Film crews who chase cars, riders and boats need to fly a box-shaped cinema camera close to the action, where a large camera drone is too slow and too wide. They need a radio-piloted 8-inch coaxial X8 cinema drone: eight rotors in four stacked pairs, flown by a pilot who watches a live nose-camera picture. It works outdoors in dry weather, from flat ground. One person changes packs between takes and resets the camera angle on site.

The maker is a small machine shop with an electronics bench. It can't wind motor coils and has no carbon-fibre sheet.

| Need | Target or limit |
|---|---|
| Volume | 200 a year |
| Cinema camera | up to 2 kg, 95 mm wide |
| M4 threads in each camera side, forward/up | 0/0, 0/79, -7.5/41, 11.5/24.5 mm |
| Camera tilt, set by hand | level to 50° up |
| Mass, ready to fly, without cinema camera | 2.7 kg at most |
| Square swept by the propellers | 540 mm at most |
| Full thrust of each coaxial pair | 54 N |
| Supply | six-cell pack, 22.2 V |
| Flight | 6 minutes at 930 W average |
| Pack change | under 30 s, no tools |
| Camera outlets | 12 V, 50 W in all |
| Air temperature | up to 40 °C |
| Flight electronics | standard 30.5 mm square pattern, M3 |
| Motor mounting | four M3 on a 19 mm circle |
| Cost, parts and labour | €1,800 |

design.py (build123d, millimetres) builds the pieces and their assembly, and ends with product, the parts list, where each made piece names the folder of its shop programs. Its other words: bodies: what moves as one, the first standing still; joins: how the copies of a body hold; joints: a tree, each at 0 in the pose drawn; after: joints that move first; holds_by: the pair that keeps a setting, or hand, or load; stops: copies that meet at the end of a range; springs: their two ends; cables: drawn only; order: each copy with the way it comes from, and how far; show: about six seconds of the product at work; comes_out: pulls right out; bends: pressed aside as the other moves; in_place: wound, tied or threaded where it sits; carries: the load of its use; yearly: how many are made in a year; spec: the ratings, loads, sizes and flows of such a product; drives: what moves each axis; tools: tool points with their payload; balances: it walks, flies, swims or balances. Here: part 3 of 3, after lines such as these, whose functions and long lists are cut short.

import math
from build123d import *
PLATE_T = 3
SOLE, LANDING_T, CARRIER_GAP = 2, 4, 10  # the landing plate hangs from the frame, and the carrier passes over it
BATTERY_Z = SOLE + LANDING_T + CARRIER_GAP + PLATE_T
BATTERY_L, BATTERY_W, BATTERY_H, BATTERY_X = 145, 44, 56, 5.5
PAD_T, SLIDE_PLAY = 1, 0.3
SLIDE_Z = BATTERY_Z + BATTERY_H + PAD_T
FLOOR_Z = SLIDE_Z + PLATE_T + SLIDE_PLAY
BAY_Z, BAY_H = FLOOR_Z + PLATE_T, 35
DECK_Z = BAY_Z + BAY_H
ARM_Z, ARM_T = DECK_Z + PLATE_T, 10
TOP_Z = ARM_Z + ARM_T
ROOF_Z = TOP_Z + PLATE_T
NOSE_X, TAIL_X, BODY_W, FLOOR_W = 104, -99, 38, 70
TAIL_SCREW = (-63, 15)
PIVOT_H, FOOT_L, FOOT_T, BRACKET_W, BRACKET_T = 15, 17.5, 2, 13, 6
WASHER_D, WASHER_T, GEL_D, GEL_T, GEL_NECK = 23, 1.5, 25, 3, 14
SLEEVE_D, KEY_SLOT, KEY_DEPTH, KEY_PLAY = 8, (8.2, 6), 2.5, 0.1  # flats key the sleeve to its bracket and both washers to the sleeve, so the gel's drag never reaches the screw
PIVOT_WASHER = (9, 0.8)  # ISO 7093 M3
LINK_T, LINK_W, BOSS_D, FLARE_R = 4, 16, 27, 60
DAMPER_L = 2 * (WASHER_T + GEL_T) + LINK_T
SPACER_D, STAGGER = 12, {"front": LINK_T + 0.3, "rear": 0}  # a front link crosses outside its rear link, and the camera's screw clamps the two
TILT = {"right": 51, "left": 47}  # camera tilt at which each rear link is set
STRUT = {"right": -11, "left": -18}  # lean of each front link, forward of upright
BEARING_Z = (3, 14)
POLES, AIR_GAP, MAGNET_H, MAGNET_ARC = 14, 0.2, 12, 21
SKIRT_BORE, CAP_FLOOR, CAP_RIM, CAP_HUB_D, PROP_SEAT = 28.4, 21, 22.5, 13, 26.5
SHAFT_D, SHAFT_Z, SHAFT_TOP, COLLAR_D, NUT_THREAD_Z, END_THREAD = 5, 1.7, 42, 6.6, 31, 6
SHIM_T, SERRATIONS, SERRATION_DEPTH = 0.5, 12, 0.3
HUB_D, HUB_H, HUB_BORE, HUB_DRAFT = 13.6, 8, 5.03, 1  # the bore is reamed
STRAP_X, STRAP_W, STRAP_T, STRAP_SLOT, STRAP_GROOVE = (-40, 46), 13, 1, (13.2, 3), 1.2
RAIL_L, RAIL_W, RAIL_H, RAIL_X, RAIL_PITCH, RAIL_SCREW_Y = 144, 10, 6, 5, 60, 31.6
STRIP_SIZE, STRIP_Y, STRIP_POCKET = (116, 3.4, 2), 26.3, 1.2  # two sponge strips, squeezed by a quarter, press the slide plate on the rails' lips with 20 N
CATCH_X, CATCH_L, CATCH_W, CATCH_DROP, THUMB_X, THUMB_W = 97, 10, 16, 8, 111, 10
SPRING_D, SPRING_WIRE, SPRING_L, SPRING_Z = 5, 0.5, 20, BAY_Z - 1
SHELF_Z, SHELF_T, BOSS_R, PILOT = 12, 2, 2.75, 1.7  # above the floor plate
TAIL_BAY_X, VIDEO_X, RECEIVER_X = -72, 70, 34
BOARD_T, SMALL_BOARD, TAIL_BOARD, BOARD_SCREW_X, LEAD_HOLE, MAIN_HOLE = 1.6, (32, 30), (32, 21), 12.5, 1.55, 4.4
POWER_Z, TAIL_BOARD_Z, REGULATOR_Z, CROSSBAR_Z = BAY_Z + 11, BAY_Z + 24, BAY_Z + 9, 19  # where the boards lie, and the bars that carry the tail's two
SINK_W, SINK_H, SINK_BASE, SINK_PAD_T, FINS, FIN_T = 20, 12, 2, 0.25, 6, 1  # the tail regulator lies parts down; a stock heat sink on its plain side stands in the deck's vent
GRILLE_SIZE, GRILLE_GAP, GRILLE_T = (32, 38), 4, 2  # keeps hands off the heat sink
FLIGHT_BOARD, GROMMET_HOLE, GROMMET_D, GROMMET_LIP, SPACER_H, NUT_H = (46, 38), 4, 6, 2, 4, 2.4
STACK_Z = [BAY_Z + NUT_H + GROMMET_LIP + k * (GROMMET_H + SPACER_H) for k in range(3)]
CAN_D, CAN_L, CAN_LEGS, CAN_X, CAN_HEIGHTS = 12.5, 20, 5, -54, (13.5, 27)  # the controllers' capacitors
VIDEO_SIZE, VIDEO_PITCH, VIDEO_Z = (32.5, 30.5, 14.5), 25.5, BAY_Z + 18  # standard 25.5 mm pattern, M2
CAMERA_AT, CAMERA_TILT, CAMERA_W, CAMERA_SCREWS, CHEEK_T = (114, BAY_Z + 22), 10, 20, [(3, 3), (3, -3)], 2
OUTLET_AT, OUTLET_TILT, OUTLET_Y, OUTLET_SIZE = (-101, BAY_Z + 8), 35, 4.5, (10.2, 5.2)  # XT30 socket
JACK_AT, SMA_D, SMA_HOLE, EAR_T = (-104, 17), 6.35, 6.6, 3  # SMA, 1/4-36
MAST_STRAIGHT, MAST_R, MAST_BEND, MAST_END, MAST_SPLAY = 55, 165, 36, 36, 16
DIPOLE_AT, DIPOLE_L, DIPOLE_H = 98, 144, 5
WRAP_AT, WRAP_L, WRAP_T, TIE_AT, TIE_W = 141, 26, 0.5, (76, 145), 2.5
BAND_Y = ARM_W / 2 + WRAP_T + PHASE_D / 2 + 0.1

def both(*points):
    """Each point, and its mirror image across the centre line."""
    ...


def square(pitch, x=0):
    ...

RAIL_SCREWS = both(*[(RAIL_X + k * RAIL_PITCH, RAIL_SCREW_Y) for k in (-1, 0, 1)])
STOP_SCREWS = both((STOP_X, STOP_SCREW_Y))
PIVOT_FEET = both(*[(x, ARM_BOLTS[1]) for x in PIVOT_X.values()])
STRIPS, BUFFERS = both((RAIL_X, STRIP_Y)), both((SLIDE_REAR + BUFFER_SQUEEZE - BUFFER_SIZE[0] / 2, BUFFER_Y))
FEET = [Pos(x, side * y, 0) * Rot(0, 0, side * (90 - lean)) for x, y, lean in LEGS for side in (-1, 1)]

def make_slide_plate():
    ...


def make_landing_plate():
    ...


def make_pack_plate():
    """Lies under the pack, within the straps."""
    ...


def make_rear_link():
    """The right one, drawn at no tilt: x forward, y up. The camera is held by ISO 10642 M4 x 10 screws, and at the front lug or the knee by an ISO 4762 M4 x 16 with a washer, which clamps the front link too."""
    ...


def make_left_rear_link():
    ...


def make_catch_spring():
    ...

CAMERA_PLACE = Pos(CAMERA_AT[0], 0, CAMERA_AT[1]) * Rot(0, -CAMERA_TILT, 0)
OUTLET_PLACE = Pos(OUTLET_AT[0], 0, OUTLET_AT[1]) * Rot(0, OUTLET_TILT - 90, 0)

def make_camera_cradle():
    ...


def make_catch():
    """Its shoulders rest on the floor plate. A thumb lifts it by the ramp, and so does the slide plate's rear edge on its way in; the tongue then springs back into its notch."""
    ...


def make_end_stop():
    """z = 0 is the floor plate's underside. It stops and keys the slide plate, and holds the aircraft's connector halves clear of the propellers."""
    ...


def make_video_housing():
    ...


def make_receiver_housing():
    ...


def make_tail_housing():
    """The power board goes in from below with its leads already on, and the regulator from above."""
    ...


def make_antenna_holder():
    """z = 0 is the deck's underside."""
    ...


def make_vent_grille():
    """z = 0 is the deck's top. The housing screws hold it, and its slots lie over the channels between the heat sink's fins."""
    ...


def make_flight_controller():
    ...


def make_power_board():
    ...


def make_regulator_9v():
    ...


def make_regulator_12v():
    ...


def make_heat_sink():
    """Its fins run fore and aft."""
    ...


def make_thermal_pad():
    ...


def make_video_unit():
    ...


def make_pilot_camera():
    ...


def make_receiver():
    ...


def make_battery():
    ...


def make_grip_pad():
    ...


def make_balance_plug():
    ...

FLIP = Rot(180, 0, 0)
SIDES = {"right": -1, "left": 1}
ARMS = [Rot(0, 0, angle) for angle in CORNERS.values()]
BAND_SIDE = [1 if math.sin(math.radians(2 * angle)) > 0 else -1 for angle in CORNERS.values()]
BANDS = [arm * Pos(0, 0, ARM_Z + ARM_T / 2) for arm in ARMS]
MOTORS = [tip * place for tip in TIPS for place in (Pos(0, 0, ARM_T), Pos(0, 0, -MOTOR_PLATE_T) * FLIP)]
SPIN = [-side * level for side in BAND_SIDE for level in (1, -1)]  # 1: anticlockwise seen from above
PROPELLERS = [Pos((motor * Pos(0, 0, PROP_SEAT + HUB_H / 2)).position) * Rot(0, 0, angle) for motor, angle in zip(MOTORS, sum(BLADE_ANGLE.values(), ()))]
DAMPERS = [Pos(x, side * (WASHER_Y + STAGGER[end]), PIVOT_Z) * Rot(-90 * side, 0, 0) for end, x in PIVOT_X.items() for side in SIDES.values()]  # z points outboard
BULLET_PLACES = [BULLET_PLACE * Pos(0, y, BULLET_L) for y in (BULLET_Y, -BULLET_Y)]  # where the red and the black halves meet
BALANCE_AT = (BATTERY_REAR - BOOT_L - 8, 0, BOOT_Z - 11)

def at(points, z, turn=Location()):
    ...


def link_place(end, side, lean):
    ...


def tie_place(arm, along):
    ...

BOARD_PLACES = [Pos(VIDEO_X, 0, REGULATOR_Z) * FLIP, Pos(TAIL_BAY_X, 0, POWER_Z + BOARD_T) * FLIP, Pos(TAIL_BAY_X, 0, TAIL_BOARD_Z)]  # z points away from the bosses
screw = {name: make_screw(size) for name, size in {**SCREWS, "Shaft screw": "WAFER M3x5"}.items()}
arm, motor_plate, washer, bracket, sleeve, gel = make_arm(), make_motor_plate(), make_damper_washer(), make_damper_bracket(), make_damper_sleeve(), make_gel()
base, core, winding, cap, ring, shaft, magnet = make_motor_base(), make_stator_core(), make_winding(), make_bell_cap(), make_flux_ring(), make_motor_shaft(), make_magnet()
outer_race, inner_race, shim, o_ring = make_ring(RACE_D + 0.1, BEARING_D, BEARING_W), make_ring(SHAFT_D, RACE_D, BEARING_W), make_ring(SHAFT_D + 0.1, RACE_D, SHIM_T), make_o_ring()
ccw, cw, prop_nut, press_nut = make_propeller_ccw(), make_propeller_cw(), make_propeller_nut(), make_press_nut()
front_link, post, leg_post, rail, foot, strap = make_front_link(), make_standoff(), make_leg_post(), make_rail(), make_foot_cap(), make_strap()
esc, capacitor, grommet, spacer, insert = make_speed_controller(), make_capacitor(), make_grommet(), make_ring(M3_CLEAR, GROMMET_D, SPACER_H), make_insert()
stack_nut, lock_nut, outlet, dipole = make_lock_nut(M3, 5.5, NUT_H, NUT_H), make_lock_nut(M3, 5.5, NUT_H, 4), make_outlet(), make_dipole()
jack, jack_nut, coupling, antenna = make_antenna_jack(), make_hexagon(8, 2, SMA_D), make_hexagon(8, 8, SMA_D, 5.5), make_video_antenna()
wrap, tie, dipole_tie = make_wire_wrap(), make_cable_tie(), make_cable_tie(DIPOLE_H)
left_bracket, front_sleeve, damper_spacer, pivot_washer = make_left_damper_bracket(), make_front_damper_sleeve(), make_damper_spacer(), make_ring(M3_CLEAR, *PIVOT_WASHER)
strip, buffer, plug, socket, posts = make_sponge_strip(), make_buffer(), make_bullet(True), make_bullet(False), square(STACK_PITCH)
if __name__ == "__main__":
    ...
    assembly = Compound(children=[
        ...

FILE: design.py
        *[m * Pos(0, 0, z) * inner_race for m in MOTORS for z in BEARING_Z],  # Bearing inner ring
        *[m * shaft for m in MOTORS],  # Motor shaft
        *[m * cap for m in MOTORS],  # Bell cap
        *[m * ring for m in MOTORS],  # Flux ring
        *[m * Rot(0, 0, (k + 0.5) * 360 / POLES - MAGNET_ARC / 2) * magnet for m in MOTORS for k in range(POLES)],  # Magnet
        *[m * Pos(0, 0, BEARING_Z[0] - SHIM_T) * shim for m in MOTORS],  # Shaft shim
        *[m * Pos(0, 0, (BEARING_Z[0] - SHIM_T + SHAFT_Z) / 2) * o_ring for m in MOTORS],  # Preload ring
        *[m * Pos(0, 0, SHAFT_Z) * FLIP * screw["Shaft screw"] for m in MOTORS],  # Shaft screw
        *[p * ccw for p, spin in zip(PROPELLERS, SPIN) if spin > 0],  # Propeller CCW
        *[p * cw for p, spin in zip(PROPELLERS, SPIN) if spin < 0],  # Propeller CW
        *[m * Pos(0, 0, PROP_SEAT + HUB_H) * prop_nut for m in MOTORS],  # Propeller nut
        *[Pos(x, y + BRACKET_T / 2, ROOF_Z) * Rot(90, 0, 0) * bracket for x, y in PIVOT_FEET if y < 0],  # Damper bracket
        *[Pos(x, y + BRACKET_T / 2, ROOF_Z) * Rot(90, 0, 0) * left_bracket for x, y in PIVOT_FEET if y > 0],  # Left damper bracket
        *[p * screw["Bracket screw"] for p in at(PIVOT_FEET, TOP_Z, FLIP)],  # Bracket screw
        *[d * Pos(0, 0, z) * washer for d in DAMPERS for z in (0, DAMPER_L - WASHER_T)],  # Damper washer
        *[d * Pos(0, 0, -KEY_DEPTH - STAGGER["front"]) * front_sleeve for d in DAMPERS[:2]],  # Front damper sleeve
        *[d * Pos(0, 0, -KEY_DEPTH) * sleeve for d in DAMPERS[2:]],  # Damper sleeve
        *[d * Pos(0, 0, WASHER_T + GEL_T) * p * gel for d in DAMPERS for p in (FLIP, Pos(0, 0, LINK_T))],  # Gel bush
        *[d * FLIP * damper_spacer for d in DAMPERS[:2]],  # Damper spacer
        *[d * Pos(0, 0, -BRACKET_T - STAGGER["front"]) * FLIP * screw["Front pivot screw"] for d in DAMPERS[:2]],  # Front pivot screw
        *[d * Pos(0, 0, -BRACKET_T) * FLIP * screw["Rear pivot screw"] for d in DAMPERS[2:]],  # Rear pivot screw
        *[d * Pos(0, 0, DAMPER_L) * pivot_washer for d in DAMPERS],  # Pivot washer
        *[d * Pos(0, 0, DAMPER_L + PIVOT_WASHER[1]) * lock_nut for d in DAMPERS],  # Pivot nut
        *[link_place("front", side, lean) * front_link for side, lean in STRUT.items()],  # Front link
        link_place("rear", "right", -TILT["right"]) * make_rear_link(),  # Rear link-1
        link_place("rear", "left", -TILT["left"]) * make_left_rear_link(),  # Left rear link-1
        *[Pos(RAIL_X, side * (FLOOR_W - RAIL_W) / 2, FLOOR_Z) * Rot(0, 0, 90 - 90 * side) * rail for side in SIDES.values()],  # Rail
        *[p * screw["Rail screw"] for p in at(RAIL_SCREWS, BAY_Z)],  # Rail screw
        *[p * leg_post for p in at(RAIL_SCREWS, SOLE + LANDING_T)],  # Leg post
        *[p * strip for p in at(STRIPS, FLOOR_Z + STRIP_POCKET)],  # Sponge strip
        Pos(0, 0, FLOOR_Z) * make_end_stop(),  # End stop-1
        *[p * buffer for p in at(BUFFERS, FLOOR_Z)],  # Buffer
        *[p * screw["Stop screw"] for p in at(STOP_SCREWS, BAY_Z)],  # Stop screw
        Pos(CATCH_X, 0, BAY_Z) * make_catch(),  # Catch-1
        Pos(CATCH_X, 0, SPRING_Z) * make_catch_spring(),  # Catch spring-1
        Pos(0, 0, SLIDE_Z) * make_slide_plate(),  # Slide plate-1
        Pos(BATTERY_X, 0, SLIDE_Z - PAD_T) * make_grip_pad(),  # Grip pad-1
        Pos(BATTERY_X, 0, BATTERY_Z) * make_battery(),  # Battery-1
        Pos(0, 0, BATTERY_Z - PLATE_T) * make_pack_plate(),  # Pack plate-1
        Pos(0, 0, SOLE) * make_landing_plate(),  # Landing plate-1
        *[p * screw["Landing screw"] for p in at(RAIL_SCREWS, SOLE, FLIP)],  # Landing screw
        *[p * foot for p in FEET],  # Foot cap
        *[Pos(x, 0, 0) * strap for x in STRAP_X],  # Strap
        Pos(BALANCE_AT) * Rot(0, -60, 0) * make_balance_plug(),  # Balance plug-1
        BULLET_PLACES[0] * FLIP * plug,  # Red plug-1
        BULLET_PLACES[0] * socket,  # Red socket-1
        BULLET_PLACES[1] * FLIP * socket,  # Black socket-1
        BULLET_PLACES[1] * plug,  # Black plug-1
        Pos(0, 0, BAY_Z) * make_camera_cradle(),  # Camera cradle-1
        CAMERA_PLACE * make_pilot_camera(),  # Pilot camera-1
        *[CAMERA_PLACE * Pos(x, side * (CAMERA_W / 2 + 0.1 + CHEEK_T), z) * Rot(-90 * side, 0, 0) * screw["Camera screw"] for side in SIDES.values() for x, z in CAMERA_SCREWS],  # Camera screw
        Pos(0, 0, BAY_Z) * make_video_housing(),  # Video housing-1
        Pos(VIDEO_X, 0, VIDEO_Z) * make_video_unit(),  # Video unit-1
        *[p * screw["Video screw"] for p in at(square(VIDEO_PITCH, VIDEO_X), BAY_Z + SHELF_Z, FLIP)],  # Video screw
        Pos(VIDEO_X, 0, REGULATOR_Z) * FLIP * make_regulator_9v(),  # Regulator 9 V-1
        Pos(0, 0, BAY_Z) * make_receiver_housing(),  # Receiver housing-1
        Pos(RECEIVER_X, 0, BAY_Z + 5) * make_receiver(),  # Receiver-1
        Pos(0, 0, BAY_Z) * make_tail_housing(),  # Tail housing-1
        Pos(TAIL_BAY_X, 0, POWER_Z) * make_power_board(),  # Power board-1
        Pos(TAIL_BAY_X, 0, TAIL_BOARD_Z + BOARD_T) * FLIP * make_regulator_12v(),  # Regulator 12 V-1
        Pos(TAIL_BAY_X, 0, TAIL_BOARD_Z + BOARD_T) * make_thermal_pad(),  # Thermal pad-1
        Pos(TAIL_BAY_X, 0, TAIL_BOARD_Z + BOARD_T + SINK_PAD_T) * make_heat_sink(),  # Heat sink-1
        *[p * Pos(way * BOARD_SCREW_X, 0, BOARD_T) * screw["Board screw"] for p in BOARD_PLACES for way in (-1, 1)],  # Board screw
        *[p * insert for p in at(both(TAIL_SCREW), DECK_Z) + at(STOP_SCREWS, FLOOR_Z)],  # Insert
        Pos(0, 0, ARM_Z) * make_vent_grille(),  # Vent grille-1
        *[p * screw["Housing screw"] for p in at(both(TAIL_SCREW), ARM_Z + GRILLE_GAP + GRILLE_T)],  # Housing screw

        *[OUTLET_PLACE * Pos(0, side * OUTLET_Y, 0) * outlet for side in SIDES.values()],  # Outlet
        Pos(0, 0, DECK_Z) * make_antenna_holder(),  # Antenna holder-1
        *[p * jack for p in at(both(JACK_AT), DECK_Z - EAR_T)],  # Antenna jack
        *[p * jack_nut for p in at(both(JACK_AT), DECK_Z)],  # Jack nut
        *[p * coupling for p in at(both(JACK_AT), DECK_Z + 2.5)],  # Antenna coupling
        *[Pos(x, y, DECK_Z + 10.5) * Rot(0, 0, -math.copysign(MAST_SPLAY, y)) * antenna for x, y in both(JACK_AT)],  # Video antenna
        *[p * screw["Stack screw"] for p in at(posts, FLOOR_Z, FLIP)],  # Stack screw
        *[p * stack_nut for p in at(posts, BAY_Z)],  # Stack nut
        *[p * grommet for z in STACK_Z for p in at(posts, z)],  # Grommet
        *[p * spacer for z in STACK_Z[:2] for p in at(posts, z + BOARD_T + GROMMET_LIP)],  # Stack spacer
        *[p * lock_nut for p in at(posts, STACK_Z[2] + BOARD_T + GROMMET_LIP)],  # Stack lock nut
        Pos(0, 0, STACK_Z[0]) * make_flight_controller(),  # Flight controller-1
        *[Pos(0, 0, z) * esc for z in STACK_Z[1:]],  # Speed controller
        *[Pos(CAN_X, 0, BAY_Z + height) * Rot(0, 90, 0) * capacitor for height in CAN_HEIGHTS],  # Capacitor
        *[band * Pos(WRAP_AT, side * BAND_Y, 0) * wrap for band, side in zip(BANDS, BAND_SIDE)],  # Wire wrap
        *[tie_place(k, along) * tie for k in range(4) for along in TIE_AT],  # Cable tie
        *[a * Pos(DIPOLE_AT, 0, ARM_Z) * dipole for a in ARMS[:2]],  # Receiver antenna
        *[tie_place(k, DIPOLE_AT - 5) * dipole_tie for k in range(2)],  # Antenna tie
    ])
